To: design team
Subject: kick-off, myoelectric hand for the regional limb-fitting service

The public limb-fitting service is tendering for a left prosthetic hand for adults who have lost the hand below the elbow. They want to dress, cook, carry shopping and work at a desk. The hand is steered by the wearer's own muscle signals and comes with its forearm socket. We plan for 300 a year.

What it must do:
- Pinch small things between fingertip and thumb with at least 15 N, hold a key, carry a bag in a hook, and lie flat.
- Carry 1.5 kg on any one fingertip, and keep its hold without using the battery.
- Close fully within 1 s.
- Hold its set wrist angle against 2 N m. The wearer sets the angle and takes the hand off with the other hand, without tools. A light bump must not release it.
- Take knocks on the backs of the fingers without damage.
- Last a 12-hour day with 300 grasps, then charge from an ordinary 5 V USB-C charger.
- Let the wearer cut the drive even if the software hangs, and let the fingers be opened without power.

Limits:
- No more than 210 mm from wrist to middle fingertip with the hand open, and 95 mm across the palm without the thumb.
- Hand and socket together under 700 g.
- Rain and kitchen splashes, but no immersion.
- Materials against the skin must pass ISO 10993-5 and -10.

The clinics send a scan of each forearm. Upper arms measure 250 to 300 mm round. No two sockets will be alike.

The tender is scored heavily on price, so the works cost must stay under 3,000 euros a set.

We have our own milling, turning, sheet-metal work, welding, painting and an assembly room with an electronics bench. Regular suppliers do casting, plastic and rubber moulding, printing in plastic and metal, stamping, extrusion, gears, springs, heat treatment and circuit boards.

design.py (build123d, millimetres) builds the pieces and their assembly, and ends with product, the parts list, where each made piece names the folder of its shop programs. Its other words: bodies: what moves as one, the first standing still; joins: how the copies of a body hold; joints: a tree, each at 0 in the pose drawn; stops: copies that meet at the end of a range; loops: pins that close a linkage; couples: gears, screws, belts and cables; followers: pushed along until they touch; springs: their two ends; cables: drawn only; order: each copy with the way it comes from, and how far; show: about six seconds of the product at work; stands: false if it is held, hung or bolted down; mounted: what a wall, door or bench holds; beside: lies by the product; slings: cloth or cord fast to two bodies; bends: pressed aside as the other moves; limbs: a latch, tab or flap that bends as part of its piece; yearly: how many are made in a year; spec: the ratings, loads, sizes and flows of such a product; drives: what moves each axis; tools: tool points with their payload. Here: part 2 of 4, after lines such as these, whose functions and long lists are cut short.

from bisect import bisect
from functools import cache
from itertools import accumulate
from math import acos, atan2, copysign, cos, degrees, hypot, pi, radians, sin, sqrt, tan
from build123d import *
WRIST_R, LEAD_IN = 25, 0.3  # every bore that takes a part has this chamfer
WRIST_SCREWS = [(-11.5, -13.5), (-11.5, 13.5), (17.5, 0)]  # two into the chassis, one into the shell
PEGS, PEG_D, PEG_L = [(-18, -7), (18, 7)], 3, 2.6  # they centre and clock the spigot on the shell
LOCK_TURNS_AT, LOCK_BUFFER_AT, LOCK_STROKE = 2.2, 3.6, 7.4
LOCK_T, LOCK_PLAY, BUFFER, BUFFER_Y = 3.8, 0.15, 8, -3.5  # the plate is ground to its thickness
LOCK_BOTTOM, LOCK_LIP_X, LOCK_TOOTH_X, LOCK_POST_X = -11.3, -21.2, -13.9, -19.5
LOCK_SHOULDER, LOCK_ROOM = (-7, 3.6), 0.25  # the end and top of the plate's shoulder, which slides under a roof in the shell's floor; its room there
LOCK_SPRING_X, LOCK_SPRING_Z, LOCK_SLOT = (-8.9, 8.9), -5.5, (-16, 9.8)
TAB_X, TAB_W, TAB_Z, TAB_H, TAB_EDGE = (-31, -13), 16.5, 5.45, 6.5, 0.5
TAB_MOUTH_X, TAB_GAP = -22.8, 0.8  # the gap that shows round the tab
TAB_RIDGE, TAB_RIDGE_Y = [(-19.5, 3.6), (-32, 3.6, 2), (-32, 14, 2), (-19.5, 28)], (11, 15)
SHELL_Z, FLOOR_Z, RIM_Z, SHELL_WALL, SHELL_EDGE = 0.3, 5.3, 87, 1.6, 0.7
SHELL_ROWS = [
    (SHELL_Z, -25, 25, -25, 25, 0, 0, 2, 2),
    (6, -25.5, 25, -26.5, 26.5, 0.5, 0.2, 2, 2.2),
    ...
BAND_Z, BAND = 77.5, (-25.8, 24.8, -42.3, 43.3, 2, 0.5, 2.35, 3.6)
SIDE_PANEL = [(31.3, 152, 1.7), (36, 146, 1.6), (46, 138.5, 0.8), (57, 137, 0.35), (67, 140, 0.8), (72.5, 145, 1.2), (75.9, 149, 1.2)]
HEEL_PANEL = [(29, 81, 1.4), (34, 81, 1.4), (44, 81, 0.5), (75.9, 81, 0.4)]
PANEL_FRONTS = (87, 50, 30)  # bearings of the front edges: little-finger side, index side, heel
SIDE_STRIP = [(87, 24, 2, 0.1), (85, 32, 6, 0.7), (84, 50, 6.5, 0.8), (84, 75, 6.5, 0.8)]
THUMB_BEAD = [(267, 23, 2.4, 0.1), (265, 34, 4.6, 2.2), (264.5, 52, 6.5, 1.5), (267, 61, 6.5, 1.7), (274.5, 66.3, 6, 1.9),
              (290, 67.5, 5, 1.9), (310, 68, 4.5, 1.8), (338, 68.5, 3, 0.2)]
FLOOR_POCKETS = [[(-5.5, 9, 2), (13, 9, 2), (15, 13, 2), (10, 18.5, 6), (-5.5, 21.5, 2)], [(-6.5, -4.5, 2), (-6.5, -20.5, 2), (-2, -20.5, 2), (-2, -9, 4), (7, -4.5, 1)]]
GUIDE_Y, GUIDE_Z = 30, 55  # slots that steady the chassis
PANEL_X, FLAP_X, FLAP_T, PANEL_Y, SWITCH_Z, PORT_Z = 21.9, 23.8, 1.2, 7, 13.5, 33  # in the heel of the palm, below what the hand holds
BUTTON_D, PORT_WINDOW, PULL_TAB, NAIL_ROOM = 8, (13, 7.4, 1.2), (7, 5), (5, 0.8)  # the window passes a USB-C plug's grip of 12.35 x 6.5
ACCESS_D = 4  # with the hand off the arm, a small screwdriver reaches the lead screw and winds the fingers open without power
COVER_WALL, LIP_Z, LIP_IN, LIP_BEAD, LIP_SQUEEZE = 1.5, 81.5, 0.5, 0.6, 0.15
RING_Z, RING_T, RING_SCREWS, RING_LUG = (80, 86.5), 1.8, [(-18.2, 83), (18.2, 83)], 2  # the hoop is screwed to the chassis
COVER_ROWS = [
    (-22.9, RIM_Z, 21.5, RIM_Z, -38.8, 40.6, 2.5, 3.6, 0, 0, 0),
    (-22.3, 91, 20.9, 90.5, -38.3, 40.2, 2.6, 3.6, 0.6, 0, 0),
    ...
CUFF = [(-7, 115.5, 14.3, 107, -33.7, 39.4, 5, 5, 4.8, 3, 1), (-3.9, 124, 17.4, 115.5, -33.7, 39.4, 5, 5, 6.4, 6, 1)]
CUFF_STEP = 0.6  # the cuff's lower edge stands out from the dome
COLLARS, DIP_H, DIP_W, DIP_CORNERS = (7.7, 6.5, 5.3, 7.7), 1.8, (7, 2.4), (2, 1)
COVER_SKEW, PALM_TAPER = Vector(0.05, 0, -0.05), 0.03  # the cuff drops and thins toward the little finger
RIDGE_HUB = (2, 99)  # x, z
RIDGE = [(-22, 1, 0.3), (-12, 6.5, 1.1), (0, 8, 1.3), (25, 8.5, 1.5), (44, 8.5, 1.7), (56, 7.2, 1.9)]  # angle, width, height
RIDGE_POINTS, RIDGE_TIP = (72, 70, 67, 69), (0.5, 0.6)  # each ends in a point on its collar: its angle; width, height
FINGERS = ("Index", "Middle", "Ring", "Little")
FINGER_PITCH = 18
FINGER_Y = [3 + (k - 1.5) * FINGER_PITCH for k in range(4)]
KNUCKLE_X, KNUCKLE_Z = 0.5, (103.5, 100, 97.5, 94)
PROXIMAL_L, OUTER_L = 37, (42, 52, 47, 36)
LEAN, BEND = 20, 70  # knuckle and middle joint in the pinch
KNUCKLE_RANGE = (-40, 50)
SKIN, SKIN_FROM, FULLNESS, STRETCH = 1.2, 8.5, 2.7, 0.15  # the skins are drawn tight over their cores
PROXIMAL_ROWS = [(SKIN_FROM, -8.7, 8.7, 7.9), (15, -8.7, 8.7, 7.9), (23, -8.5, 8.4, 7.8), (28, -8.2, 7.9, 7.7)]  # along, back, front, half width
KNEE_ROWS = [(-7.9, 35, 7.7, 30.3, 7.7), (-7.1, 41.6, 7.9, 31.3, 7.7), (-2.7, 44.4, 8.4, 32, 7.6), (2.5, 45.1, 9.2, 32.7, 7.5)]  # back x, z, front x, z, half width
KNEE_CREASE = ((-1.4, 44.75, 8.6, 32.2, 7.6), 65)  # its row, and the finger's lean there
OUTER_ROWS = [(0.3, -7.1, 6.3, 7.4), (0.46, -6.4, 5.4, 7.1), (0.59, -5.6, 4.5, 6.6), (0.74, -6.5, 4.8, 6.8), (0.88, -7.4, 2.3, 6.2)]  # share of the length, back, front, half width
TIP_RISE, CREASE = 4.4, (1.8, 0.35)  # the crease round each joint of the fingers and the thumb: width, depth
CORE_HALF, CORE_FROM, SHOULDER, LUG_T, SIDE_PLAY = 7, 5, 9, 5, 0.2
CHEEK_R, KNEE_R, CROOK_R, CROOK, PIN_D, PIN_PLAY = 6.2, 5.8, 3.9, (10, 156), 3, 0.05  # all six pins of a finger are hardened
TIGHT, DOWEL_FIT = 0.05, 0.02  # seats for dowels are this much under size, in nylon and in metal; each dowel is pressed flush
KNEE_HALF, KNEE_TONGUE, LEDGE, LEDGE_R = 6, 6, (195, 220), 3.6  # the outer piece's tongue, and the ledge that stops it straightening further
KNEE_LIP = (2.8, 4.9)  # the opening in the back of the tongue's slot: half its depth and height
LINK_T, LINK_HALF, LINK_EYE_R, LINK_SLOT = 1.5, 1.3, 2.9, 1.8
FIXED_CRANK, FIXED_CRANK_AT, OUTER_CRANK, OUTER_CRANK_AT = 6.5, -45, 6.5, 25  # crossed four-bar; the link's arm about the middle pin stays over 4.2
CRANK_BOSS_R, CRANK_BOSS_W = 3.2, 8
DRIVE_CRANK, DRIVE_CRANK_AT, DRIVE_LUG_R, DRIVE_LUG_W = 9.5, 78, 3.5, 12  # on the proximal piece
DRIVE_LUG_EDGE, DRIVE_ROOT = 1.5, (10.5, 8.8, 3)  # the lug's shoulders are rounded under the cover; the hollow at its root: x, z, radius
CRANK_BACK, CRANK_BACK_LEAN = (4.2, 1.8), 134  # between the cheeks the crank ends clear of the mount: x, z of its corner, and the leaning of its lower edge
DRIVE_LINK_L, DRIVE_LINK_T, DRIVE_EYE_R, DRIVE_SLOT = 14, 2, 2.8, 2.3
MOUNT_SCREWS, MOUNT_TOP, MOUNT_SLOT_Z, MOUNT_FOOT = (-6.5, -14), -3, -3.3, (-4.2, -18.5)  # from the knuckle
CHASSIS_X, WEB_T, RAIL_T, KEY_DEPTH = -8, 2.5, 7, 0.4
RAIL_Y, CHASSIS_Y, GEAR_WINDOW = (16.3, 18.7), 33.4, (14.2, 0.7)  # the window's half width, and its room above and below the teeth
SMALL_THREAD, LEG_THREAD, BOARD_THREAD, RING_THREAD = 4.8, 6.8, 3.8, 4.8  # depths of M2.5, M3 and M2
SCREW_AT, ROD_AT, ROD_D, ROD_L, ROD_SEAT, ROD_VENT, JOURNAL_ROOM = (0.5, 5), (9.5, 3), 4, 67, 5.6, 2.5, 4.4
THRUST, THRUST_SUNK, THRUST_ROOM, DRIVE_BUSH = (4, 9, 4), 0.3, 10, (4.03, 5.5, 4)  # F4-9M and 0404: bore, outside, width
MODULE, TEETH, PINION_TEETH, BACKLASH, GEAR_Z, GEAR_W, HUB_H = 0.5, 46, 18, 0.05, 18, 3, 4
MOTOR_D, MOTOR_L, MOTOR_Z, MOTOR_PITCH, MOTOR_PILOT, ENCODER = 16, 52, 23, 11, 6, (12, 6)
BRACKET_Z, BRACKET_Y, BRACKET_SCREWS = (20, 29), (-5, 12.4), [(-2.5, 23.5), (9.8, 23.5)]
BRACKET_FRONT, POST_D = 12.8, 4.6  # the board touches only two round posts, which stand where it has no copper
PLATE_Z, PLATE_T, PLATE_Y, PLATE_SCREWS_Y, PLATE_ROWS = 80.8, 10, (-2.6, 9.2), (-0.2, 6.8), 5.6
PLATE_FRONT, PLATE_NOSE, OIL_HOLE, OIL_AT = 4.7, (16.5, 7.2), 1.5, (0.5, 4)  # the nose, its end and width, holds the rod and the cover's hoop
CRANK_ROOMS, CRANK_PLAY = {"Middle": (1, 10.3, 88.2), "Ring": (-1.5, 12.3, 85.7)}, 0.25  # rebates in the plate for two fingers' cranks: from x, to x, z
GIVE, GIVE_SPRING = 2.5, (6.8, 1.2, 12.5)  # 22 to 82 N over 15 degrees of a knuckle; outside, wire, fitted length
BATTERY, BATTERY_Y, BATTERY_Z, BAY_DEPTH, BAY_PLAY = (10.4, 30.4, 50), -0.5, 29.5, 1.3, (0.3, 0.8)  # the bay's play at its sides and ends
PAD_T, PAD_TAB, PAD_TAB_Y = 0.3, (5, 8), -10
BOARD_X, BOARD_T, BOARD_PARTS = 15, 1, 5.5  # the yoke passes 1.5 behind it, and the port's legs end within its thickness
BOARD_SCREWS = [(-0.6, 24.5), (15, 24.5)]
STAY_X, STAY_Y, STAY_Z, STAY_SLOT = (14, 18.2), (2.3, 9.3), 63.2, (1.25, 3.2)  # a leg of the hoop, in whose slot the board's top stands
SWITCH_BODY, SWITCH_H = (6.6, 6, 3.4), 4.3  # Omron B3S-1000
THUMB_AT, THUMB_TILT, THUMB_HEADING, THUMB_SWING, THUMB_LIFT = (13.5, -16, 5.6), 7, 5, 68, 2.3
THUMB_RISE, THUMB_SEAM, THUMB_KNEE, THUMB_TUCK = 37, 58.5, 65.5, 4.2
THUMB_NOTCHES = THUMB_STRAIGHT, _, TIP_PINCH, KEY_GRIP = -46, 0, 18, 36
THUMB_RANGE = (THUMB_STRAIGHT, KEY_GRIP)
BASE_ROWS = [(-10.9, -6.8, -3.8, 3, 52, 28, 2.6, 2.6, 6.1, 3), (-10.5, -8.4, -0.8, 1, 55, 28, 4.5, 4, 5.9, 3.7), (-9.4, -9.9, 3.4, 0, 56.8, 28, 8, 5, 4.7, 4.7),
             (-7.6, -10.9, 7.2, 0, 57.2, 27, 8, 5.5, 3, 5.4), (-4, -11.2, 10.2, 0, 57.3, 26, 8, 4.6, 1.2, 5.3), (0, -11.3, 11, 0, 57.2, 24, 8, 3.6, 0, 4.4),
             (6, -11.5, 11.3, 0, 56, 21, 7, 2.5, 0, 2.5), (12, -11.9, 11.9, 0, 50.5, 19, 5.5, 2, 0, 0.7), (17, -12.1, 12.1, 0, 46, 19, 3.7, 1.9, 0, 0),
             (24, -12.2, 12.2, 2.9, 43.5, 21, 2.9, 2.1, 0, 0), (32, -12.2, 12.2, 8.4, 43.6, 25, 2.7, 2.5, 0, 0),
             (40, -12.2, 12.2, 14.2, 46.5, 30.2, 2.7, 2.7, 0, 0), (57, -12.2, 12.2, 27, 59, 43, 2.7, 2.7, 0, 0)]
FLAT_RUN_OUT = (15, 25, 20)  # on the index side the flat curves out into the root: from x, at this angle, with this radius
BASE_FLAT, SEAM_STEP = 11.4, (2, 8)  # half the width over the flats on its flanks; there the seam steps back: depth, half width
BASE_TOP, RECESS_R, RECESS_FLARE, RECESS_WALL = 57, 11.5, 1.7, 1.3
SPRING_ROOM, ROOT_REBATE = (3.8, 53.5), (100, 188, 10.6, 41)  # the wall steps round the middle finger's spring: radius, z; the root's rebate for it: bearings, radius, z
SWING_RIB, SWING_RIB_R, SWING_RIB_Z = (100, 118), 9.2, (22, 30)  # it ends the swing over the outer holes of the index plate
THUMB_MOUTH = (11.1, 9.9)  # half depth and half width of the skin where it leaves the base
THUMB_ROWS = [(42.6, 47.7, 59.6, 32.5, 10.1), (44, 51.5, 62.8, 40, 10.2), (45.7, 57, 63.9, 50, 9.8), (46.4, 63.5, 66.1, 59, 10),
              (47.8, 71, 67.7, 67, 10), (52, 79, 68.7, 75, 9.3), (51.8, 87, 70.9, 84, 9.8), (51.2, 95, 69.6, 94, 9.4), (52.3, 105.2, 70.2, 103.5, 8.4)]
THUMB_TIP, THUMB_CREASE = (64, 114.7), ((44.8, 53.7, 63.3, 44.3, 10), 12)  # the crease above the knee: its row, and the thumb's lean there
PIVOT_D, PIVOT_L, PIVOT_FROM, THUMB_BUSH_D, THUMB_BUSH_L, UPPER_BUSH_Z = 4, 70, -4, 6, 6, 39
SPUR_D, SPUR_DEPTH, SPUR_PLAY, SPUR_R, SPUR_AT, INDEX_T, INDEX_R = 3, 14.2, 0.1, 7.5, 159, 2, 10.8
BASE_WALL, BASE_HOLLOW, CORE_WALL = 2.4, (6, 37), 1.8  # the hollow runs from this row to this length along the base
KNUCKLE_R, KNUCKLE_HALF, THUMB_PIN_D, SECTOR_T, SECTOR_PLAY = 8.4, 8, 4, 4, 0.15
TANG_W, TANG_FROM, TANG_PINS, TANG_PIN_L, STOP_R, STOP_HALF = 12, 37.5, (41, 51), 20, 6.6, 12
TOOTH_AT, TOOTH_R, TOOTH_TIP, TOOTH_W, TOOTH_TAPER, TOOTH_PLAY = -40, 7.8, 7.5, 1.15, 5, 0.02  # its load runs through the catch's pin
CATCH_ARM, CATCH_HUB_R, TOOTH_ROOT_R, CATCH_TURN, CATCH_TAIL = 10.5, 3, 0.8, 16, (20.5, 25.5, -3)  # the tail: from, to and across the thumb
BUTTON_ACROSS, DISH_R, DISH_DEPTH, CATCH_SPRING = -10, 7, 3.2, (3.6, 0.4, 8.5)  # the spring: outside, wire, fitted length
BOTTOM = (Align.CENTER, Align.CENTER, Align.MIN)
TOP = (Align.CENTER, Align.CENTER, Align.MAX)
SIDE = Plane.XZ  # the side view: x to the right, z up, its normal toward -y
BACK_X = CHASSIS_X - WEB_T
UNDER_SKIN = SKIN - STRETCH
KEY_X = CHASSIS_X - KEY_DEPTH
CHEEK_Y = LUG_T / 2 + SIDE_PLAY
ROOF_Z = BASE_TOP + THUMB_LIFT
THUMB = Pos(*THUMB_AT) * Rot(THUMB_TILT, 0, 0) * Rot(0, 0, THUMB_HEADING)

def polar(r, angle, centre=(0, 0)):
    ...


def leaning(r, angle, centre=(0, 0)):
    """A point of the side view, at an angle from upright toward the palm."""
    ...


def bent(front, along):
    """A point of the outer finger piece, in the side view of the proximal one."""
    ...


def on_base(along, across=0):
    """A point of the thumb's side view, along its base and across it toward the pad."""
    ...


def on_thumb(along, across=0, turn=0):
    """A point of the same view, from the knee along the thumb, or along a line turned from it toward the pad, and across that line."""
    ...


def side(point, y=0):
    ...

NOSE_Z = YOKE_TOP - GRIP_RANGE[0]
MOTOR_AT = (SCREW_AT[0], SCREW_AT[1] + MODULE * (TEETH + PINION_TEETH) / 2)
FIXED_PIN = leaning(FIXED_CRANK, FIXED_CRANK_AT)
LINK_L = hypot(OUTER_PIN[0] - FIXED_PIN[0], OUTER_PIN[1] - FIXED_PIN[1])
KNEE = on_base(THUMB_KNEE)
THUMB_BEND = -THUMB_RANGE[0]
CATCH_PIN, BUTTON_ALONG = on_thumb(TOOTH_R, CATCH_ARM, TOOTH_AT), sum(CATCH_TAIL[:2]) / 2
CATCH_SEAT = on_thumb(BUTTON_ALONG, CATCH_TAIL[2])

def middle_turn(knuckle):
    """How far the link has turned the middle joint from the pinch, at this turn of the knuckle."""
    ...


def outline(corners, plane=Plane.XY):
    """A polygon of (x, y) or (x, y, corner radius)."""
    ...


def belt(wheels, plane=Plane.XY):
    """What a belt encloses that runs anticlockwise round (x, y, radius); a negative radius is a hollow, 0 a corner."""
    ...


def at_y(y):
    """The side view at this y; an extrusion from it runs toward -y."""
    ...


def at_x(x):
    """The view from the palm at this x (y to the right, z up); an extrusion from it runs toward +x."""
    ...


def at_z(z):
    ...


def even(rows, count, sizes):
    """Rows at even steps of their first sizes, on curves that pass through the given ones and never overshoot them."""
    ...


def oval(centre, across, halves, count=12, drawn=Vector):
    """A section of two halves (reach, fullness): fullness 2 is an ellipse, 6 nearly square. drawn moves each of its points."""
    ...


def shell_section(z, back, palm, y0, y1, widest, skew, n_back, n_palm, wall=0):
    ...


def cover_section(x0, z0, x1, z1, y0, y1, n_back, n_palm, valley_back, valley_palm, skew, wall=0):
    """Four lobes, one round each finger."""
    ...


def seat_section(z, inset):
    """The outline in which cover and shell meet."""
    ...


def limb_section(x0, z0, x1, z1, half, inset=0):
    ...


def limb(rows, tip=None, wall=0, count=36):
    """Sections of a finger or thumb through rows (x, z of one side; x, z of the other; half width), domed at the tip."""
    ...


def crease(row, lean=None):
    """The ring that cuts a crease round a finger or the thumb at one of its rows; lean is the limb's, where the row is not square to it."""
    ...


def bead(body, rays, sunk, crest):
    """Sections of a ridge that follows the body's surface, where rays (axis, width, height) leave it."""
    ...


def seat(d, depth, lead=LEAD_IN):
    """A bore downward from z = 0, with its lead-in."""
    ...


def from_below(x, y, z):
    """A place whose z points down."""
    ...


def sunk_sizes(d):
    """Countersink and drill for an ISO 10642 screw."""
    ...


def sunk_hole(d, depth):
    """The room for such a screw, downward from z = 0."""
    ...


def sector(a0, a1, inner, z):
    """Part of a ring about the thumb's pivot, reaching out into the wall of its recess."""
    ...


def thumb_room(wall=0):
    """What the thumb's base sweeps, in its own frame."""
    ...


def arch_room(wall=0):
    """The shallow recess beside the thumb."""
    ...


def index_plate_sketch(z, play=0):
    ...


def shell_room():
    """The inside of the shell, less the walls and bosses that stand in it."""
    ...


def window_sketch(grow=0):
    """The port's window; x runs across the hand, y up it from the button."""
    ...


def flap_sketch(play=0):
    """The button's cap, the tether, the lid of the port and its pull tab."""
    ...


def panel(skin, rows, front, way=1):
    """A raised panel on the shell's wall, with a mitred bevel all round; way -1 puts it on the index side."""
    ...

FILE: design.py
def make_palm_shell():
    neck, *girth = SHELL_ROWS[-1]
    with BuildPart() as shell:
        loft([shell_section(*row) for row in even(SHELL_ROWS, 14, 1)])
        skin = shell.part
        for rows, front, way in zip((SIDE_PANEL, SIDE_PANEL, HEEL_PANEL), PANEL_FRONTS, (1, -1, 1)):
            add(panel(skin, rows, front, way))
        for rows in (SIDE_STRIP, THUMB_BEAD):
            rays = [(Axis((0, 0, z), (*polar(1, a), 0)), width, height) for a, z, width, height in even(rows, 2 * len(rows) + 1, 2)]
            loft(bead(skin, rays, 0.5, 0.4))
        for y in (TAB_RIDGE_Y[1], -TAB_RIDGE_Y[0]):
            with BuildPart() as ridge:
                extrude(outline(TAB_RIDGE, at_y(y)), TAB_RIDGE_Y[1] - TAB_RIDGE_Y[0], dir=(0, -1, 0))
                chamfer(ridge.faces().filter_by(Axis.Y).edges(), TAB_EDGE)
        loft([shell_section(neck - 1.2, *girth, 0.4), shell_section(BAND_Z, *BAND), shell_section(RIM_Z - 2, *BAND),
              shell_section(RIM_Z - 0.6, *BAND, 0.6), shell_section(RIM_Z, *BAND, 1.8)], ruled=True)
        add(shell_room(), mode=Mode.SUBTRACT)
        # the bore that takes the cover's lip, with its lead-in
        x0, _, x1, _, y0, y1, n_back, n_palm, *_ = COVER_ROWS[0]
        bore, tight = (x0, x1, y0, y1, (x0 + x1) / 2, 0, n_back, n_palm), LIP_IN + LIP_SQUEEZE
        loft([shell_section(neck - 0.1, *girth, SHELL_WALL + 0.3),
              *[shell_section(z, *bore, inset) for z, inset in ((RING_Z[0] - 0.5, tight), (RIM_Z - 1, tight), (RIM_Z + 0.1, 0.1))]], ruled=True, mode=Mode.SUBTRACT)
        add(THUMB * thumb_room(), mode=Mode.SUBTRACT)
        add(arch_room(), mode=Mode.SUBTRACT)
        extrude(THUMB * index_plate_sketch(-INDEX_T, 0.1), INDEX_T, dir=Plane(THUMB).z_dir, mode=Mode.SUBTRACT)
        with Locations(THUMB * Pos(0, 0, PIVOT_FROM + PIVOT_L)):  # the pivot stands on a shoulder, and is driven out through the hole below it
            add(seat(PIVOT_D - TIGHT, PIVOT_L, 0.5), mode=Mode.SUBTRACT)
            Cylinder(1, PIVOT_L + 4, align=TOP, mode=Mode.SUBTRACT)
        with Locations((-24, 0, FLOOR_Z)):
            Box(18, TAB_W + 0.4, TAB_H + 0.35, align=BOTTOM, mode=Mode.SUBTRACT)
        with BuildSketch(at_x(TAB_MOUTH_X)), Locations((0, TAB_Z + TAB_H / 2)):
            RectangleRounded(TAB_W + 2 * TAB_GAP, TAB_H + 2 * TAB_GAP, TAB_GAP)
        extrude(amount=-6, mode=Mode.SUBTRACT)
        edge = WRIST_R - SHELL_EDGE
        revolve(outline([(edge - 1, SHELL_Z - 1), (edge + 3, SHELL_Z - 1), (edge + 3, SHELL_Z + 3)], SIDE), Axis.Z, mode=Mode.SUBTRACT)
        # the slot's ends stop the lock plate, and its roof keeps the plate level when the hand is off the arm
        post, end, roof = LOCK_POST_X + LOCK_T + LOCK_STROKE, LOCK_SHOULDER[0] + LOCK_STROKE, LOCK_SHOULDER[1] + LOCK_ROOM
        slot = [(LOCK_POST_X, 0), (end, 0), (end, roof), (post, roof), (post, FLOOR_Z), (LOCK_POST_X, FLOOR_Z)]
        extrude(outline(slot, SIDE), LOCK_T / 2 + LOCK_ROOM, both=True, mode=Mode.SUBTRACT)
        extrude([outline(corners) for corners in FLOOR_POCKETS], FLOOR_Z - SHELL_WALL, dir=(0, 0, 1), mode=Mode.SUBTRACT)
        with Locations((CHASSIS_X - WEB_T / 2, 0, GUIDE_Z - 0.3)):
            Box(WEB_T + 0.3, 2 * GUIDE_Y + 0.4, 14, align=BOTTOM, mode=Mode.SUBTRACT)
        for (x, y), d in zip([*WRIST_SCREWS, SCREW_AT], (3.4, 3.4, 4, ACCESS_D)):
            with Locations((x, y, 0)):
                Cylinder(d / 2, FLOOR_Z, align=BOTTOM, mode=Mode.SUBTRACT)
        with Locations(*[(x, y, SHELL_Z - PEG_L) for x, y in PEGS]):
            add(rod(PEG_D, PEG_L + 1, 0.6))
        # the seat of the port's plug, its two windows, and room for a nail under its tab
        heel = Plane((FLAP_X, PANEL_Y, SWITCH_Z), (0, 1, 0), (1, 0, 0))
        extrude(heel * flap_sketch(0.3), 3, dir=(1, 0, 0), mode=Mode.SUBTRACT)
        with BuildSketch(heel):
            Circle(BUTTON_D / 2)
            add(window_sketch())
        extrude(amount=PANEL_X - FLAP_X, mode=Mode.SUBTRACT)
        with BuildSketch(heel.offset(-NAIL_ROOM[1])), Locations((0, PORT_Z - SWITCH_Z + PORT_WINDOW[1] / 2 + 2)):
            RectangleRounded(PULL_TAB[0] + 5, PULL_TAB[1] + NAIL_ROOM[0] - 2, 3, align=(Align.CENTER, Align.MIN))
        extrude(amount=4, mode=Mode.SUBTRACT)
    return shell.part


def make_port_plug():
    r, wall, rise = BUTTON_D / 2 + 0.05, FLAP_X - PANEL_X, PORT_Z - SWITCH_Z
    reach = FLAP_X - BOARD_X - BOARD_T - SWITCH_H - 0.2
    with BuildPart() as plug:
        extrude(flap_sketch(), FLAP_T, dir=(0, 0, 1))
        revolve(outline([(r - 1, 0), (r, 0), (r, -wall), (r + 0.4, -wall), (r - 0.3, -wall - 0.7), (r - 0.9, -wall - 0.7)], SIDE), Axis.Z)
        revolve(outline([(0, 0), (1.6, 0), (1.4, -reach), (0, -reach)], SIDE), Axis.Z)
        with BuildSketch():
            add(window_sketch(0.15))
            add(window_sketch(-1.3), mode=Mode.SUBTRACT)
        extrude(amount=-wall)
        with BuildSketch(at_z(FLAP_T)), Locations((0, rise + PORT_WINDOW[1] / 2 + PULL_TAB[1] - 1.2)):  # the ridge on the pull tab
            SlotOverall(PULL_TAB[0] - 2, 1.4)
        extrude(amount=0.8)
    return plug.part


def proximal_rows(start=SKIN_FROM):
    return [(back, along, front, along, half) for along, back, front, half in [(start, *PROXIMAL_ROWS[0][1:]), *PROXIMAL_ROWS[1:]]]


def knuckle(k):
    return Pos(KNUCKLE_X, FINGER_Y[k], KNUCKLE_Z[k])


def collars_sketch():
    """What is cut from the cuff's top, seen from the palm: x runs across the hand, y up the fingers from the cuff's foot."""
    (top, floor), (outer, inner) = DIP_W, DIP_CORNERS
    edge = [(FINGER_Y[0] - FINGER_PITCH, COLLARS[0])]
    for y, before, after in zip(FINGER_Y, COLLARS, COLLARS[1:]):
        y += FINGER_PITCH / 2
        edge += [(y - top / 2, before, outer), (y - floor / 2, DIP_H, inner), (y + floor / 2, DIP_H, inner), (y + top / 2, after, outer)]
    edge += [(FINGER_Y[3] + FINGER_PITCH, COLLARS[3])]
    x0, z0, x1, z1 = CUFF[0][:4]
    across, front = Vector(0, 1, 0) + COVER_SKEW, Vector(x1 - x0, 0, z1 - z0).normalized()
    foot = Plane(Vector(x0, 0, z0) - COVER_SKEW * FINGER_Y[0], across - front * across.dot(front), front)
    return outline(edge + [(edge[-1][0], 20), (edge[0][0], 20)], foot)


@cache
def cover_body():
    with BuildPart() as body:
        loft([cover_section(*row) for row in even(COVER_ROWS, 10, 4)])
        loft([cover_section(*CUFF[0], -CUFF_STEP), cover_section(*CUFF[1])], ruled=True)
        skin = body.part
        for y, point in zip(FINGER_Y, RIDGE_POINTS):
            drop = COVER_SKEW * (y - FINGER_Y[0])
            rays = [(Axis(side(RIDGE_HUB, y) + drop * max(a, 0) / RIDGE_POINTS[0], side(polar(1, 180 - a))), width, height)
                    for a, width, height in even(RIDGE, 9, 1) + [(point, *RIDGE_TIP)]]
            sections = bead(skin, rays, 1.6, 0.85)
            loft(sections[:-1])
            loft(sections[-2:], ruled=True)
        extrude(collars_sketch(), 30, both=True, mode=Mode.SUBTRACT)
        loft([seat_section(z, LIP_IN) for z in (LIP_Z, RIM_Z)], ruled=True)
    return body.part


def lip_inside(bottom, top, stretch=0):
    """Sections of the lip's inner face, with its bead."""
    steps = ((bottom, 0), (LIP_Z + 0.3, 0), (LIP_Z + 0.9, LIP_BEAD), (LIP_Z + 2, LIP_BEAD), (LIP_Z + 2.2, 0), (top, 0))
    return [seat_section(z, COVER_WALL + LIP_IN + bead - stretch) for z, bead in steps]


def make_cover_ring():  # its nose leads the lip into the rim
    rail_x, nose = CHASSIS_X - RAIL_T, LIP_IN + LIP_SQUEEZE + 0.25
    with BuildPart() as room:
        loft([seat_section(z, COVER_WALL + LIP_IN + RING_T - 0.1) for z in (RING_Z[0] - 1, RIM_Z)], ruled=True)
        with Locations(*[(rail_x, y, z) for y, z in RING_SCREWS]):  # lugs on the chassis' rails
            Box(10, 6.5, 12, align=(Align.MAX, Align.CENTER, Align.CENTER), mode=Mode.SUBTRACT)
    with BuildPart() as hoop:
        loft(lip_inside(LIP_Z - 0.1, RING_Z[1], 0.1), ruled=True)
        loft([seat_section(z, inset) for z, inset in ((RING_Z[0], nose + 0.9), (LIP_Z - 0.5, nose), (LIP_Z, nose))], ruled=True)
        add(room.part, mode=Mode.SUBTRACT)
        with Locations(knuckle(-1) * along_y((0, 0))):  # room for the little finger's crank
            add(barrel(DRIVE_CRANK + DRIVE_LUG_R + CRANK_PLAY, DRIVE_LUG_W / 2 + CRANK_PLAY, DRIVE_LUG_EDGE), mode=Mode.SUBTRACT)
        # the leg stands under the bearing plate's nose, and holds the board clear of the yoke
        (back, front), middle, (width, depth) = STAY_X, BOARD_X + BOARD_T / 2, STAY_SLOT
        slot = [(middle + way * (width / 2 + flare), STAY_Z + up) for way in (-1, 1) for flare, up in ((LEAD_IN, 0), (0, 2 * LEAD_IN), (0, depth))[::-way]]
        extrude(outline([(back, STAY_Z), *slot, (front, STAY_Z), (front, NOSE_Z), (back, NOSE_Z)], at_y(STAY_Y[1])), STAY_Y[1] - STAY_Y[0], dir=(0, -1, 0))
        with Locations(*[facing(rail_x - RING_LUG, point, -1) for point in RING_SCREWS]):
            Cylinder(1.2, RING_LUG, align=TOP, mode=Mode.SUBTRACT)
            Cylinder(2.1, 6, align=BOTTOM, mode=Mode.SUBTRACT)
    return hoop.part


@cache
def cover_room():
    """The inside of the cover and its four sleeves, running out past both ends."""
    with BuildPart() as room:
        loft([cover_section(*row, COVER_WALL + LIP_IN * (k == 0)) for k, row in enumerate(even(COVER_ROWS, 10, 4))])
        loft(lip_inside(LIP_Z - 12, RIM_Z), ruled=True)
        add(sleeves())
    return room.part


def sleeves():
    with BuildPart() as post:
        loft(limb(proximal_rows(CORE_FROM + 1), wall=STRETCH, count=8))
    return [knuckle(k) * Rot(0, LEAN, 0) * post.part for k in range(4)]


def make_knuckle_cover():
    with BuildPart() as cover:
        add(cover_body())
        add(cover_room(), mode=Mode.SUBTRACT)
    return cover.part


# ================================================================ fingers
@cache
def finger_body(length, wall=0):
    """A finger's outside, or with wall the room in its skin; z runs along the proximal piece."""
    outer = [(*bent(back, share * length), *bent(front, share * length), half) for share, back, front, half in OUTER_ROWS]
    with BuildPart() as body:
        loft(limb(proximal_rows(SKIN_FROM - bool(wall)) + KNEE_ROWS + outer, bent(-TIP_RISE, length), wall))
        if not wall:
            add(crease(*KNEE_CREASE), mode=Mode.SUBTRACT)
            add(crease([(u + v) / 2 for u, v in zip(*outer[1:3])]), mode=Mode.SUBTRACT)
    return body.part


def finger_skin(length):
    with BuildPart() as skin:
        add(finger_body(length))
        add(finger_body(length, SKIN), mode=Mode.SUBTRACT)
    return skin.part


def make_index_skin():
    return finger_skin(OUTER_L[0])


def make_middle_skin():
    return finger_skin(OUTER_L[1])


def make_ring_skin():
    return finger_skin(OUTER_L[2])


def make_little_skin():
    return finger_skin(OUTER_L[3])


def along_y(point, y=0):
    """A place in the side view whose z points toward +y."""
    return Pos(side(point, y)) * Rot(-90, 0, 0)


def barrel(r, half, edge):
    """A joint's hub about z, with rounded shoulders."""
    with BuildPart() as hub:
        revolve(outline([(0, -half), (r, -half, edge), (r, half, edge), (0, half)], SIDE), Axis.Z)
    return hub.part


def fan(centre, a0, a1, r=12):
    """A sector of the side view between two leanings."""
    return outline([centre, *[leaning(r, a0 + (a1 - a0) * k / 3, centre) for k in range(4)]])


def make_proximal_piece():
    knee, crank, wide = (0, PROXIMAL_L), leaning(DRIVE_CRANK, DRIVE_CRANK_AT), 2 * CORE_HALF + 4
    with BuildPart() as piece:
        loft(limb(proximal_rows(CORE_FROM) + [(-7.9, PROXIMAL_L - 2, 7, PROXIMAL_L - 2, 7.4)], wall=UNDER_SKIN, count=8))
        with Locations(along_y(knee)):
            add(barrel(KNEE_R, KNEE_HALF, 2.4))
        with BuildSketch(SIDE):  # the crook is cut back for the fist
            add(fan(knee, *CROOK, 20))
            with Locations(knee):
                Circle(CROOK_R, mode=Mode.SUBTRACT)
        extrude(amount=wide, both=True, mode=Mode.SUBTRACT)
        cheek = [(-CHEEK_R, CORE_FROM + 2, 0), (0, 0, CHEEK_R), (CHEEK_R, CORE_FROM + 2, 0)]
        extrude([belt(cheek, at_y(y)) for y in (CORE_HALF, -CHEEK_Y)], CORE_HALF - CHEEK_Y, dir=(0, -1, 0))
        # the crank for the drive link runs out into the finger's front below the skin
        (x, z, r), top = DRIVE_ROOT, SKIN_FROM - 0.1
        with BuildPart() as web:
            extrude(belt([(0, 0, CHEEK_R - 0.7), (*crank, DRIVE_LUG_R), (x, z, -r), (x - r, top, 0), (0, top, 0)], SIDE), DRIVE_LUG_W / 2, both=True)
            fillet(web.faces().filter_by(Axis.Y).edges().filter_by_position(Axis.Z, -CHEEK_R, top - 0.1), DRIVE_LUG_EDGE)
        # room for the mount, and the slot for the drive link
        room = [(-wide, SHOULDER), (-wide, -wide), leaning(wide, CRANK_BACK_LEAN, CRANK_BACK), CRANK_BACK, (CRANK_BACK[0], SHOULDER)]
        extrude(outline(room, SIDE), CHEEK_Y, both=True, mode=Mode.SUBTRACT)
        with Locations((0, 0, SHOULDER)):
            Box(2 * wide, DRIVE_SLOT, wide, align=TOP, mode=Mode.SUBTRACT)
        # room for the link, for the outer piece's tongue and for its boss
        extrude(outline([(-5.5, SHOULDER), (12, SHOULDER), (12, PROXIMAL_L), (-0.2, PROXIMAL_L), (-0.2, PROXIMAL_L - 9)], SIDE), LINK_SLOT / 2 + 0.1, both=True, mode=Mode.SUBTRACT)
        with BuildSketch(SIDE):
            with Locations(knee):
                Circle(KNEE_R + 1.3)
            with Locations((-KNEE_R - 2, PROXIMAL_L)):  # the slot is open at the back, so its lip is blunt
                Rectangle(2 * KNEE_LIP[0], 2 * KNEE_LIP[1])
            add(fan(knee, *LEDGE), mode=Mode.SUBTRACT)
            with Locations(knee):
                Circle(LEDGE_R)
        extrude(amount=KNEE_TONGUE / 2 + SIDE_PLAY, both=True, mode=Mode.SUBTRACT)
        with BuildSketch(SIDE):
            with Locations(leaning(OUTER_CRANK, BEND + middle_turn(KNUCKLE_RANGE[1]) + OUTER_CRANK_AT, knee)):
                Circle(CRANK_BOSS_R + 0.4)
            with Locations(knee):
                Circle(CROOK_R, mode=Mode.SUBTRACT)
        extrude(amount=CRANK_BOSS_W / 2 + SIDE_PLAY, both=True, mode=Mode.SUBTRACT)
        with Locations(along_y(leaning(FIXED_CRANK, FIXED_CRANK_AT - LEAN))):  # the way in for the link's pin
            Cylinder(PIN_D / 2 + 0.3, wide + 4, mode=Mode.SUBTRACT)
        for point, d, half in (((0, 0), PIN_D + PIN_PLAY, CORE_HALF), (knee, PIN_D - TIGHT, KNEE_HALF), (crank, PIN_D - TIGHT, DRIVE_LUG_W / 2)):
            with Locations(along_y(point, half)):
                add(seat(d, wide), mode=Mode.SUBTRACT)
                Cylinder(d / 2 + LEAD_IN, 3, align=BOTTOM, mode=Mode.SUBTRACT)
        with Locations(along_y(crank, -DRIVE_LUG_W / 2) * from_below(0, 0, 0)):  # in index and middle finger the drive pin comes from this side
            add(seat(PIN_D - TIGHT, DRIVE_LUG_W / 2), mode=Mode.SUBTRACT)
    return piece.part


def outer_piece(length):
    rows = [(back, share * length, front, share * length, half) for share, back, front, half in OUTER_ROWS]
    crank, half = leaning(OUTER_CRANK, OUTER_CRANK_AT), CRANK_BOSS_W / 2
    with BuildPart() as piece:
        loft(limb([(-6.7, 4, 6.7, 4, 7.4)] + rows, (-TIP_RISE, length), UNDER_SKIN, 20))
        extrude(outline([(0, 0), (12, 0), leaning(16, 33)], SIDE), 9, both=True, mode=Mode.SUBTRACT)
        with Locations(along_y((0, 0))):
            Cylinder(KNEE_R + 0.5, 18, mode=Mode.SUBTRACT)
        with Locations(along_y(crank)):  # the boss round the crank pin, which clears the cheeks
            add(barrel(CRANK_BOSS_R, half, 0.8))
        with Locations(along_y((0, 0))):
            Cylinder(CROOK_R + 0.3, 18, mode=Mode.SUBTRACT)
        extrude(belt([(0, 0, KNEE_R - 0.4), (*crank, CRANK_BOSS_R - 0.1), (-4.6, 8.5, 0)], SIDE), KNEE_TONGUE / 2, both=True)
        straight, fist = (BEND + middle_turn(end) for end in KNUCKLE_RANGE)
        with BuildSketch(SIDE):  # the notch in which the ledge travels
            add(fan((0, 0), LEDGE[0] - fist - 6, LEDGE[1] - straight))
            Circle(KNEE_R + 1.7, mode=Mode.INTERSECT)
            Circle(LEDGE_R - 0.35, mode=Mode.SUBTRACT)
        extrude(amount=KNEE_TONGUE, both=True, mode=Mode.SUBTRACT)
        extrude(belt([(4.9, -8, 0), (12, -8, 0), (12, 11, 0), (*crank, LINK_EYE_R + 0.3), (2.1, 2, 0)], SIDE), LINK_SLOT / 2, both=True, mode=Mode.SUBTRACT)
        with Locations(along_y((0, 0), KNEE_TONGUE / 2)):
            add(seat(PIN_D + PIN_PLAY, KNEE_TONGUE), mode=Mode.SUBTRACT)
        with Locations(along_y(crank, half)):
            add(seat(PIN_D - TIGHT, 2 * CORE_HALF), mode=Mode.SUBTRACT)
            Cylinder(PIN_D / 2 + LEAD_IN, CORE_HALF, align=BOTTOM, mode=Mode.SUBTRACT)
    return piece.part


def make_index_piece():
    return outer_piece(OUTER_L[0])


def make_middle_piece():
    return outer_piece(OUTER_L[1])


def make_ring_piece():
    return outer_piece(OUTER_L[2])


def make_little_piece():
    return outer_piece(OUTER_L[3])


def mount_sketch(y=0):
    """Its slanted top is the shoulder that the open finger stands on."""
    back, (toe, foot) = KEY_X - KNUCKLE_X, MOUNT_FOOT
    open_lean = radians(LEAN + KNUCKLE_RANGE[0])

    def shoulder(x):
        return x, (SHOULDER - x * sin(open_lean)) / cos(open_lean), 0

    return belt([(back, foot, 0), (toe, foot, 0), (0, 0, 3.8), shoulder(-3.4), shoulder(back)], at_y(y))


def make_knuckle_mount():
    with BuildPart() as mount:
        extrude(mount_sketch(), LUG_T / 2, both=True)
        with Locations((0, 0, MOUNT_SLOT_Z)):
            Box(24, LINK_SLOT, 14, align=BOTTOM, mode=Mode.SUBTRACT)
        with Locations(*[along_y(point, LUG_T / 2) for point in ((0, 0), FIXED_PIN)]):
            add(seat(PIN_D - DOWEL_FIT, LUG_T), mode=Mode.SUBTRACT)
        with Locations(*[Pos(KEY_X - KNUCKLE_X, 0, z) * Rot(0, -90, 0) for z in MOUNT_SCREWS]):
            add(tapped_hole(2.5, SMALL_THREAD), mode=Mode.SUBTRACT)
    return mount.part


def make_finger_link():  # hard-rolled, and its own bearing on the hardened pins
    with BuildPart() as link:
        with BuildSketch() as sketch:
            Rectangle(LINK_L, 2 * LINK_HALF, align=(Align.MIN, Align.CENTER))
            with Locations((0, 0), (LINK_L, 0)):
                Circle(LINK_EYE_R)
            fillet(sketch.vertices().filter_by(lambda v: abs(abs(v.Y) - LINK_HALF) < 1e-6), 1.5)
        extrude(amount=LINK_T)
        with Locations((0, 0, LINK_T), (LINK_L, 0, LINK_T)):
            add(seat(PIN_D + PIN_PLAY, LINK_T), mode=Mode.SUBTRACT)
    return link.part


def make_drive_link():  # likewise
    with BuildPart() as link:
        with BuildSketch(), Locations((DRIVE_LINK_L / 2, 0)):
            SlotCenterToCenter(DRIVE_LINK_L, 2 * DRIVE_EYE_R)
        extrude(amount=DRIVE_LINK_T)
        with Locations((0, 0, DRIVE_LINK_T), (DRIVE_LINK_L, 0, DRIVE_LINK_T)):
            add(seat(PIN_D + PIN_PLAY, DRIVE_LINK_T), mode=Mode.SUBTRACT)
    return link.part


# ================================================================ thumb
def mouth_row(along, inset=0):
    depth, half = THUMB_MOUTH
    return *on_base(along, depth - inset), *on_base(along, inset - depth), half - inset


@cache
def thumb_body(wall=0):
    rows = [mouth_row(THUMB_SEAM - THUMB_TUCK - bool(wall)), mouth_row(THUMB_SEAM + 1), *THUMB_ROWS]
    with BuildPart() as body:
        loft(limb(rows, THUMB_TIP, wall))
        if not wall:
            add(crease(*THUMB_CREASE), mode=Mode.SUBTRACT)
            add(crease(THUMB_ROWS[5]), mode=Mode.SUBTRACT)
    return body.part


def make_thumb_skin():
    with BuildPart() as skin:
        add(thumb_body())
        add(thumb_body(SKIN), mode=Mode.SUBTRACT)
    return skin.part


def wedge(a0, a1, r=20):
    """A sector about the thumb's knee, its angles counted from the line of the base."""
    return outline([KNEE, *[polar(r, THUMB_RISE + a0 + (a1 - a0) * k / 3, KNEE) for k in range(4)]], SIDE)


def base_section(x, y0, y1, z0, z1, widest, below, above, reach, swell, wall):
    def drawn(point):
        share = point.Z / BASE_TOP
        return point - Vector(reach * share, swell * share * (y1 - point.Y) / (y1 - y0), 0)

    halves = [(Vector(0, 0, z0 + 1.3 * wall - widest), below), (Vector(0, 0, z1 - 1.3 * wall - widest), above)]
    return oval(Vector(x, (y0 + y1) / 2, widest), Vector(0, (y1 - y0) / 2 - wall, 0), halves, drawn=drawn)


def base_sections(rows, count, wall=0):
    return [base_section(*row, wall) for row in even(rows, count, 3)]


def tang_sketch(start, play=0):
    half = TANG_W / 2 + play
    return outline([(*on_base(start, -half), 1.5), on_base(THUMB_KNEE, -half), on_base(THUMB_KNEE, half), (*on_base(start, half), 1.5)])

def make_thumb_base():
    step, jog = THUMB_SEAM - SEAM_STEP[0], SEAM_STEP[1]
    seam = [(-20, -30), (THUMB_SEAM, -30), (THUMB_SEAM, -jog - 1), (step, -jog), (step, jog), (THUMB_SEAM, jog + 1), (THUMB_SEAM, 70), (-20, 70)]
    corner, angle, radius = FLAT_RUN_OUT
    flats = [(70, -BASE_FLAT), (70, BASE_FLAT), (-30, BASE_FLAT), polar(50, 180 + angle, (corner, -BASE_FLAT)), (corner, -BASE_FLAT, radius)]
    with BuildPart() as hollow:
        loft(base_sections(BASE_ROWS[BASE_HOLLOW[0]:-1], 10, BASE_WALL))
        split(bisect_by=Plane(side(on_base(BASE_HOLLOW[1])), z_dir=side(on_base(1))), keep=Keep.BOTTOM)
    with BuildPart() as base:
        loft(base_sections(BASE_ROWS, 36))
        extrude(outline([on_base(along, across) for along, across in seam], SIDE), 30, both=True, mode=Mode.INTERSECT)
        extrude(outline(flats, at_z(0.2)), BASE_TOP - 0.2, dir=(0, 0, 1), mode=Mode.INTERSECT)
        Cylinder(THUMB_BUSH_D / 2 + 2, 1, align=BOTTOM)  # the face that it stands on, and the boss round its spur
        with Locations((*polar(SPUR_R, SPUR_AT), 0.2)):
            Cylinder(SPUR_D, SPUR_DEPTH, align=BOTTOM)
        add(hollow.part, mode=Mode.SUBTRACT)
        # the mouth for the skin, the nose inside it, and on the nose the rib that ends the bend
        loft([limb_section(*mouth_row(s, -0.05)) for s in (THUMB_SEAM - THUMB_TUCK, THUMB_SEAM + 1)], ruled=True, mode=Mode.SUBTRACT)
        loft([limb_section(*mouth_row(s, UNDER_SKIN)) for s in (THUMB_SEAM - THUMB_TUCK - 1, THUMB_SEAM)], ruled=True)
        with Locations(along_y(KNEE)):
            Cylinder(KNUCKLE_R + 0.3, 2 * THUMB_MOUTH[1], mode=Mode.SUBTRACT)
        with BuildSketch(SIDE):
            add(SIDE.to_local_coords(wedge(180 - STOP_HALF, 180 + STOP_HALF, 10)))
            with Locations(KNEE):
                Circle(STOP_R, mode=Mode.SUBTRACT)
        extrude(amount=KNUCKLE_HALF - 2, both=True)
        # the socket for the sector's tang, through which the powder leaves the hollow, and its two pins
        extrude(SIDE * tang_sketch(BASE_HOLLOW[1] - 3, 0.3), SECTOR_T / 2 + SECTOR_PLAY, both=True, mode=Mode.SUBTRACT)
        with Locations(*[along_y(on_base(along), BASE_FLAT) for along in TANG_PINS]):
            add(seat(PIN_D - TIGHT, TANG_PIN_L), mode=Mode.SUBTRACT)
        Cylinder(THUMB_BUSH_D / 2 - 0.5, BASE_TOP, align=BOTTOM, mode=Mode.SUBTRACT)
        with Locations(from_below(0, 0, 0), Pos(0, 0, UPPER_BUSH_Z + THUMB_BUSH_L)):
            add(seat(THUMB_BUSH_D, THUMB_BUSH_L), mode=Mode.SUBTRACT)
        with Locations((0, 0, UPPER_BUSH_Z + THUMB_BUSH_L)):
            Cylinder(THUMB_BUSH_D / 2 + LEAD_IN, 20, align=BOTTOM, mode=Mode.SUBTRACT)
        with Locations(from_below(*polar(SPUR_R, SPUR_AT), 0.2)):
            add(seat(SPUR_D - TIGHT, SPUR_DEPTH - 0.2), mode=Mode.SUBTRACT)
        # the notch in which the shell's rib travels
        low = SWING_RIB_Z[0] - THUMB_LIFT - 0.4
        extrude(sector(SWING_RIB[0] - 0.3, SWING_RIB[1] + THUMB_SWING + 0.3, SWING_RIB_R - 0.4, low), SWING_RIB_Z[1] + 0.4 - low, mode=Mode.SUBTRACT)
        extrude(sector(*ROOT_REBATE), 20, mode=Mode.SUBTRACT)
    return base.part


def make_thumb_core():
    reach, half, (first, last, across) = KNUCKLE_R + UNDER_SKIN - 0.1, KNUCKLE_HALF + UNDER_SKIN - 0.1, CATCH_TAIL
    with BuildPart() as core:
        loft(limb([(*on_thumb(0, reach), *on_thumb(0, -reach), half), *THUMB_ROWS[2:]], THUMB_TIP, UNDER_SKIN, 24))
        loft(limb(THUMB_ROWS[4:], THUMB_TIP, UNDER_SKIN + CORE_WALL, 16), mode=Mode.SUBTRACT)
        with Locations(along_y(KNEE)):
            add(barrel(KNUCKLE_R, KNUCKLE_HALF, 4.6))
        with BuildSketch(SIDE):  # the crook is cut back for the key grip
            add(SIDE.to_local_coords(wedge(THUMB_BEND + 66 - THUMB_RANGE[1], THUMB_BEND + 140)))
            with Locations(KNEE):
                Circle(KNUCKLE_R + 0.05, mode=Mode.SUBTRACT)
        extrude(amount=12, both=True, mode=Mode.SUBTRACT)
        with BuildSketch(SIDE):  # the notch in which the base's rib travels
            add(SIDE.to_local_coords(wedge(180 - STOP_HALF - THUMB_RANGE[1], 180 + STOP_HALF - THUMB_RANGE[0], 12)))
            with Locations(KNEE):
                Circle(STOP_R - 0.3, mode=Mode.SUBTRACT)
        extrude(amount=12, both=True, mode=Mode.SUBTRACT)
        # the slot for sector and catch, whose floor stops the pressed catch and through which the powder leaves; the dish round its button, and its spring's bore
        slot = [(last + 5, across), (first, across), (16.6, 5.5), (10, 20), (-18, 20), (-18, -20), (last + 2, -20)]
        floor = outline([on_thumb(*point) for point in slot], SIDE).rotate(Axis(side(CATCH_PIN), (0, -1, 0)), CATCH_TURN)
        extrude(floor, SECTOR_T / 2 + SECTOR_PLAY, both=True, mode=Mode.SUBTRACT)
        with Locations(side(on_thumb(BUTTON_ALONG, BUTTON_ACROSS - 0.3 + DISH_DEPTH - DISH_R))):
            Sphere(DISH_R, mode=Mode.SUBTRACT)
        with Locations(Plane(side(CATCH_SEAT), z_dir=side(on_thumb(0, 1)) - side(KNEE))):
            Cylinder(CATCH_SPRING[0] / 2 + 0.2, CATCH_SPRING[2], align=BOTTOM, mode=Mode.SUBTRACT)
        for point, d, end in ((KNEE, THUMB_PIN_D, KNUCKLE_HALF), (CATCH_PIN, PIN_D, CORE_HALF)):
            with Locations(along_y(point, end)):
                add(seat(d - TIGHT, 20), mode=Mode.SUBTRACT)
                Cylinder(d / 2 + LEAD_IN, 3, align=BOTTOM, mode=Mode.SUBTRACT)
    return core.part


def tooth_flank(r, way, inset=0, turn=0):
    """A point inside a notch's flank, at this radius."""
    return on_thumb(r, way * (TOOTH_W / 2 + (r - TOOTH_R) * tan(radians(TOOTH_TAPER)) - inset / cos(radians(TOOTH_TAPER))), TOOTH_AT + turn)


TOOTH_ROOT = tooth_flank(KNUCKLE_R + 0.1, 1, TOOTH_PLAY - TOOTH_ROOT_R)


def sector_notches(y=0):
    floor, mouth, corner = TOOTH_TIP - 0.25, KNUCKLE_R + 3, 0.55
    return [outline([(*tooth_flank(floor, -1, 0, turn), corner), tooth_flank(mouth, -1, 0, turn), tooth_flank(mouth, 1, 0, turn), (*tooth_flank(floor, 1, 0, turn), corner)], at_y(y))
            for turn in THUMB_NOTCHES]


def sector_sketch(y=0):
    """A disc on its tang, with a hollow on each side of the neck."""
    corner, hollow = 1.5, 2.1
    side_of, neck = TANG_W / 2 + hollow, THUMB_KNEE - sqrt((KNUCKLE_R + hollow + 0.02) ** 2 - (TANG_W / 2 + hollow) ** 2)
    end = [(*on_base(TANG_FROM + corner, way * (TANG_W / 2 - corner)), corner) for way in (1, -1)]
    return belt([*end, (*on_base(neck, -side_of), -hollow), (*KNEE, KNUCKLE_R), (*on_base(neck, side_of), -hollow)], at_y(y))


def make_thumb_sector():
    with BuildPart() as sector:
        extrude(sector_sketch(), SECTOR_T / 2, both=True)
        extrude(sector_notches(), SECTOR_T, both=True, mode=Mode.SUBTRACT)
        for point, d in ((KNEE, THUMB_PIN_D + PIN_PLAY), *[(on_base(along), PIN_D - DOWEL_FIT) for along in TANG_PINS]):
            with Locations(along_y(point, SECTOR_T / 2)):
                add(seat(d, SECTOR_T), mode=Mode.SUBTRACT)
    return sector.part


def catch_sketch(y=0):
    """Tooth, head, button, tail and hub."""
    (first, last, across), tip, head, corner = CATCH_TAIL, 0.3, 1.5, 1.2
    return belt([(*tooth_flank(TOOTH_TIP + tip, 1, tip + TOOTH_PLAY), tip), (*tooth_flank(TOOTH_TIP + tip, -1, tip + TOOTH_PLAY), tip),
                 (*tooth_flank(KNUCKLE_R + 2.1, -1, head + TOOTH_PLAY), head), (*on_thumb(first - 3.2, BUTTON_ACROSS + 1.7), -3),
                 *[(*on_thumb(along, BUTTON_ACROSS + corner), corner) for along in (first + corner, last - corner)], (*on_thumb(last - 0.5, across - 0.5), 0.5),
                 (*on_thumb(first, across + 2), -2), (*CATCH_PIN, CATCH_HUB_R), (*TOOTH_ROOT, -TOOTH_ROOT_R)], at_y(y))


def make_thumb_catch():
    with BuildPart() as catch:
        extrude(catch_sketch(), SECTOR_T / 2, both=True)
        with Locations(along_y(CATCH_PIN, SECTOR_T / 2)):
            add(seat(PIN_D + PIN_PLAY, SECTOR_T), mode=Mode.SUBTRACT)
    return catch.part


def make_thumb_bush():
    r, bore = THUMB_BUSH_D / 2 + 0.025, PIVOT_D / 2 + 0.025
    with BuildPart() as bush:
        revolve(outline([(bore, LEAD_IN), (bore + LEAD_IN, 0), (r - LEAD_IN, 0), (r, LEAD_IN), (r, THUMB_BUSH_L), (bore + LEAD_IN, THUMB_BUSH_L),
                         (bore, THUMB_BUSH_L - LEAD_IN)], SIDE), Axis.Z)
    return bush.part


def make_index_plate():  # three places for the thumb's spur
    with BuildPart() as plate:
        extrude(index_plate_sketch(0), INDEX_T, dir=(0, 0, 1))
        with Locations((0, 0, INDEX_T)):
            add(seat(PIVOT_D - DOWEL_FIT, INDEX_T), mode=Mode.SUBTRACT)
            with PolarLocations(SPUR_R, 3, SPUR_AT - THUMB_SWING, THUMB_SWING, endpoint=True):
                add(seat(SPUR_D + SPUR_PLAY, INDEX_T), mode=Mode.SUBTRACT)
    return plate.part


def coil(outer, wire, length):
    """A compression spring at its fitted length."""
    with BuildPart() as spring:
        Cylinder(outer / 2, length, align=BOTTOM)
        Hole(outer / 2 - wire)
    return spring.part


THUMB_SPRING = (5.8, 0.6, ROOF_Z - UPPER_BUSH_Z - THUMB_BUSH_L)  # outside, wire, fitted length
LOCK_SPRING = (3.6, 0.5, LOCK_SPRING_X[1] - LOCK_SPRING_X[0])


def make_thumb_spring():
    return coil(*THUMB_SPRING)


def make_lock_spring():
    return coil(*LOCK_SPRING)


def make_catch_spring():
    return coil(*CATCH_SPRING)


def make_finger_spring():
    return coil(*GIVE_SPRING)


# ================================================================ chassis and drive
PITCHES = {2: 0.4, 2.5: 0.45, 3: 0.5, 4: 0.7}


def tapped_hole(d, depth):
    """A blind metric thread downward from z = 0, with its drilled run-out."""
    core, end = (d - PITCHES[d]) / 2, depth + 2 * PITCHES[d]
    with BuildPart() as hole:
        revolve(outline([(0, 0), (d / 2, 0), (d / 2, -depth), (core, -depth), (core, -end), (0, -end - core / tan(radians(59)))], SIDE), Axis.Z)
    return hole.part


def chassis_sketch(x):
    """Two legs with the gear's window between them, the wings that stand in the shell's guides, and a step under each finger."""
    steps = []
    for k in (3, 2, 1):
        y = FINGER_Y[k] - FINGER_PITCH / 2 - 1
        steps += [(y, KNUCKLE_Z[k] + MOUNT_TOP, 1.6), (y, KNUCKLE_Z[k - 1] + MOUNT_TOP, 0.5)]
    half, low, high = GEAR_WINDOW[0], GEAR_Z - GEAR_W - GEAR_WINDOW[1], GEAR_Z + GEAR_WINDOW[1]
    flank = [(half, high, 1.6), (half, low, 1.6), (10, low, 1), (10, FLOOR_Z), (17, FLOOR_Z), (17, 9, 3), (19.3, 13, 3), (19.3, 42, 6),
             (GUIDE_Y - 3.5, GUIDE_Z - 4, 3), (GUIDE_Y - 3.5, GUIDE_Z, 1.6), (GUIDE_Y, GUIDE_Z, 0.8)]
    right = [(GUIDE_Y, 75, 2), (CHASSIS_Y, 78.5, 2), (CHASSIS_Y, KNUCKLE_Z[3] + MOUNT_TOP, 0.5)]
    left = [(-GUIDE_Y, KNUCKLE_Z[0] + MOUNT_TOP, 2)]
    return outline(flank + right + steps + left + [(-y, *rest) for y, *rest in flank[::-1]], at_x(x))


def rail_sketch(way, x):
    """A leg and the rail above it, with a ledge for the battery and a head for the cover's hoop."""
    y, z = RING_SCREWS[1]
    corners = [(8, FLOOR_Z - 2), (17, FLOOR_Z - 2), (17, 10, 3), (RAIL_Y[1], 13, 3), (RAIL_Y[1], z - 7, 3), (y + 2.5, z - 3, 2), (y + 2.5, z + 2.8, 1.5),
               (RAIL_Y[0], z + 2.8, 1.5), (RAIL_Y[0], BATTERY_Z - 1.5, 1.6), (13.5, BATTERY_Z - 1.5, 0.5), (13.5, GEAR_Z - 1), (8, GEAR_Z - 1)]
    return outline([(way * y, *rest) for y, *rest in corners], at_x(x))


def key_sketches(x):
    """Shallow seats that locate the bracket, the bearing plate and the four mounts."""
    boxes = [(sum(ys) / 2, sum(zs) / 2, ys[1] - ys[0] + 3.4, zs[1] - zs[0] + 0.1) for ys, zs in ((BRACKET_Y, BRACKET_Z), (PLATE_Y, (PLATE_Z, PLATE_Z + PLATE_T)))]
    boxes += [(y, z - 9.5, LUG_T + 0.1, 22) for y, z in zip(FINGER_Y, KNUCKLE_Z)]
    return [outline([(y + i * w / 2, z + j * h / 2, 1.6) for i, j in ((-1, -1), (1, -1), (1, 1), (-1, 1))], at_x(x)) for y, z, w, h in boxes]


def bay_sketch(x):
    """The battery's bay in the back of the web, with a way for the tab of its tape."""
    y0, y1, t0, t1 = (y + way * (w / 2 + BAY_PLAY[0]) for y, w in ((BATTERY_Y, BATTERY[1]), (PAD_TAB_Y, PAD_TAB[0])) for way in (-1, 1))
    low, high, end = BATTERY_Z - BAY_PLAY[1], BATTERY_Z + BATTERY[2] + BAY_PLAY[1], BATTERY_Z - PAD_TAB[1] - BAY_PLAY[1]
    return outline([(y0, low, 1.6), (t0, low, 0.5), (t0, end, 1.6), (t1, end, 1.6), (t1, low, 0.5), (y1, low, 1.6), (y1, high, 1.6), (y0, high, 1.6)], at_x(x))


PLATE_SCREWS = [(y, PLATE_Z + (PLATE_T + way * PLATE_ROWS) / 2) for way in (-1, 1) for y in PLATE_SCREWS_Y]
FINGER_SCREWS = [(y, z + down) for y, z in zip(FINGER_Y, KNUCKLE_Z) for down in MOUNT_SCREWS]


def facing(x, point, way=1):
    """A place in the view from the palm, its z pointing toward +x or -x."""
    return Pos(x, *point) * Rot(0, 90 * way, 0)


def make_chassis():
    with BuildPart() as chassis:
        extrude([rail_sketch(way, BACK_X) for way in (-1, 1)], RAIL_T - WEB_T, dir=(-1, 0, 0))
        extrude(chassis_sketch(CHASSIS_X), RAIL_T, dir=(-1, 0, 0), mode=Mode.INTERSECT)
        extrude(chassis_sketch(CHASSIS_X), WEB_T, dir=(-1, 0, 0))
        extrude(key_sketches(CHASSIS_X), KEY_DEPTH, dir=(-1, 0, 0), mode=Mode.SUBTRACT)
        extrude(bay_sketch(BACK_X), BAY_DEPTH, dir=(1, 0, 0), mode=Mode.SUBTRACT)
        with Locations(*[facing(BACK_X, point, -1) for point in BRACKET_SCREWS + FINGER_SCREWS]):
            add(sunk_hole(2.5, WEB_T), mode=Mode.SUBTRACT)
        with Locations(*[facing(BACK_X, point, -1) for point in PLATE_SCREWS]):
            Cylinder(sunk_sizes(2.5)[1] / 2, WEB_T, align=TOP, mode=Mode.SUBTRACT)
        with Locations(*[facing(CHASSIS_X - RAIL_T, point, -1) for point in RING_SCREWS]):
            add(tapped_hole(2, RING_THREAD), mode=Mode.SUBTRACT)
        with Locations(*[from_below(x, y, FLOOR_Z) for x, y in WRIST_SCREWS[:2]]):
            add(tapped_hole(3, LEG_THREAD), mode=Mode.SUBTRACT)
    return chassis.part


def bracket_sketch(z, flange=False, front=BRACKET_FRONT):
    """The block round screw and rod; with flange, the motor's too."""
    (x, y), r, y0, y1 = MOTOR_AT, MOTOR_D / 2, BOARD_SCREWS[0][0] - POST_D / 2 - 0.6, BOARD_SCREWS[1][0] + POST_D / 2 + 0.6
    corners = [(KEY_X, BRACKET_Y[0]), (0, BRACKET_Y[0], 3), (5, y0, 3), (front, y0), (front, y1)]
    block = [(x + r + 0.5, y1, 1), (x + r / 2, BRACKET_Y[1], 4)]
    motor = [(x + r + 0.2, y1, 2.1), (x + r + 0.2, y + r, r), (x - r - 0.2, y + r, r), (x - r - 0.2, BRACKET_Y[1] + 2, 3)]
    return outline(corners + (motor if flange else block) + [(KEY_X, BRACKET_Y[1])], at_z(z))


MOTOR_SCREWS = [(MOTOR_AT[0] + way * MOTOR_PITCH / 2, MOTOR_AT[1]) for way in (-1, 1)]
THRUST_FLOOR = BRACKET_Z[1] - THRUST_SUNK - THRUST[2]


def make_drive_bracket():
    bottom, top = BRACKET_Z
    with BuildPart() as bracket:
        extrude(bracket_sketch(bottom, True), MOTOR_Z - bottom, dir=(0, 0, 1))
        extrude(bracket_sketch(MOTOR_Z), top - MOTOR_Z, dir=(0, 0, 1))
        with Locations(*[facing(BRACKET_FRONT, point) for point in BOARD_SCREWS]):
            Cylinder(POST_D / 2, BOARD_X - BRACKET_FRONT, align=BOTTOM)
        with Locations((*SCREW_AT, top)):
            add(seat(THRUST[1] + 0.1, top - THRUST_FLOOR), mode=Mode.SUBTRACT)
            Cylinder(JOURNAL_ROOM / 2, top - bottom, align=TOP, mode=Mode.SUBTRACT)
        with Locations(from_below(*SCREW_AT, bottom)):
            add(seat(*DRIVE_BUSH[1:]), mode=Mode.SUBTRACT)
        with Locations((*ROD_AT, top)):
            add(seat(ROD_D - DOWEL_FIT, ROD_SEAT), mode=Mode.SUBTRACT)
            Cylinder(ROD_VENT / 2, top - bottom, align=TOP, mode=Mode.SUBTRACT)
        with Locations((*MOTOR_AT, MOTOR_Z)):
            add(seat(MOTOR_PILOT, MOTOR_Z - bottom), mode=Mode.SUBTRACT)
        with Locations(*[from_below(*point, bottom) for point in MOTOR_SCREWS]):
            add(sunk_hole(2, MOTOR_Z - bottom), mode=Mode.SUBTRACT)
        with Locations(*[facing(KEY_X, point, -1) for point in BRACKET_SCREWS]):
            add(tapped_hole(2.5, SMALL_THREAD), mode=Mode.SUBTRACT)
        with Locations(*[facing(BOARD_X, point) for point in BOARD_SCREWS]):
            add(tapped_hole(2, BOARD_THREAD), mode=Mode.SUBTRACT)
    return bracket.part


def bearing_plate_sketch(z):
    (y0, y1), end, (n0, n1) = PLATE_Y, PLATE_NOSE[0], (ROD_AT[1] + way * PLATE_NOSE[1] / 2 for way in (-1, 1))
    return outline([(KEY_X, y0), (-1, y0, 2), (1.5, n0, 3), (end, n0, 2), (end, n1, 2), (PLATE_FRONT, n1, 2.1), (PLATE_FRONT - 1.5, y1, 2.8), (KEY_X, y1)], at_z(z))


def nose_room_sketch(z):
    """What is cut from under the nose, where the yoke rises."""
    y0, y1, end = PLATE_Y[0] - 2, PLATE_Y[1] + 2, PLATE_NOSE[0] + 3
    return outline([(PLATE_FRONT - 2.2, y0), (end, y0), (end, y1), (PLATE_FRONT, y1), (PLATE_FRONT, SCREW_AT[1] - 0.8, 4)], at_z(z))


def crank_room_sketch(finger, z):
    (x0, x1, _), y, half = CRANK_ROOMS[finger], FINGER_Y[FINGERS.index(finger)], DRIVE_LUG_W / 2 + CRANK_PLAY
    return outline([(*corner, 2.1) for corner in ((x0, y - half), (x1, y - half), (x1, y + half), (x0, y + half))], at_z(z))
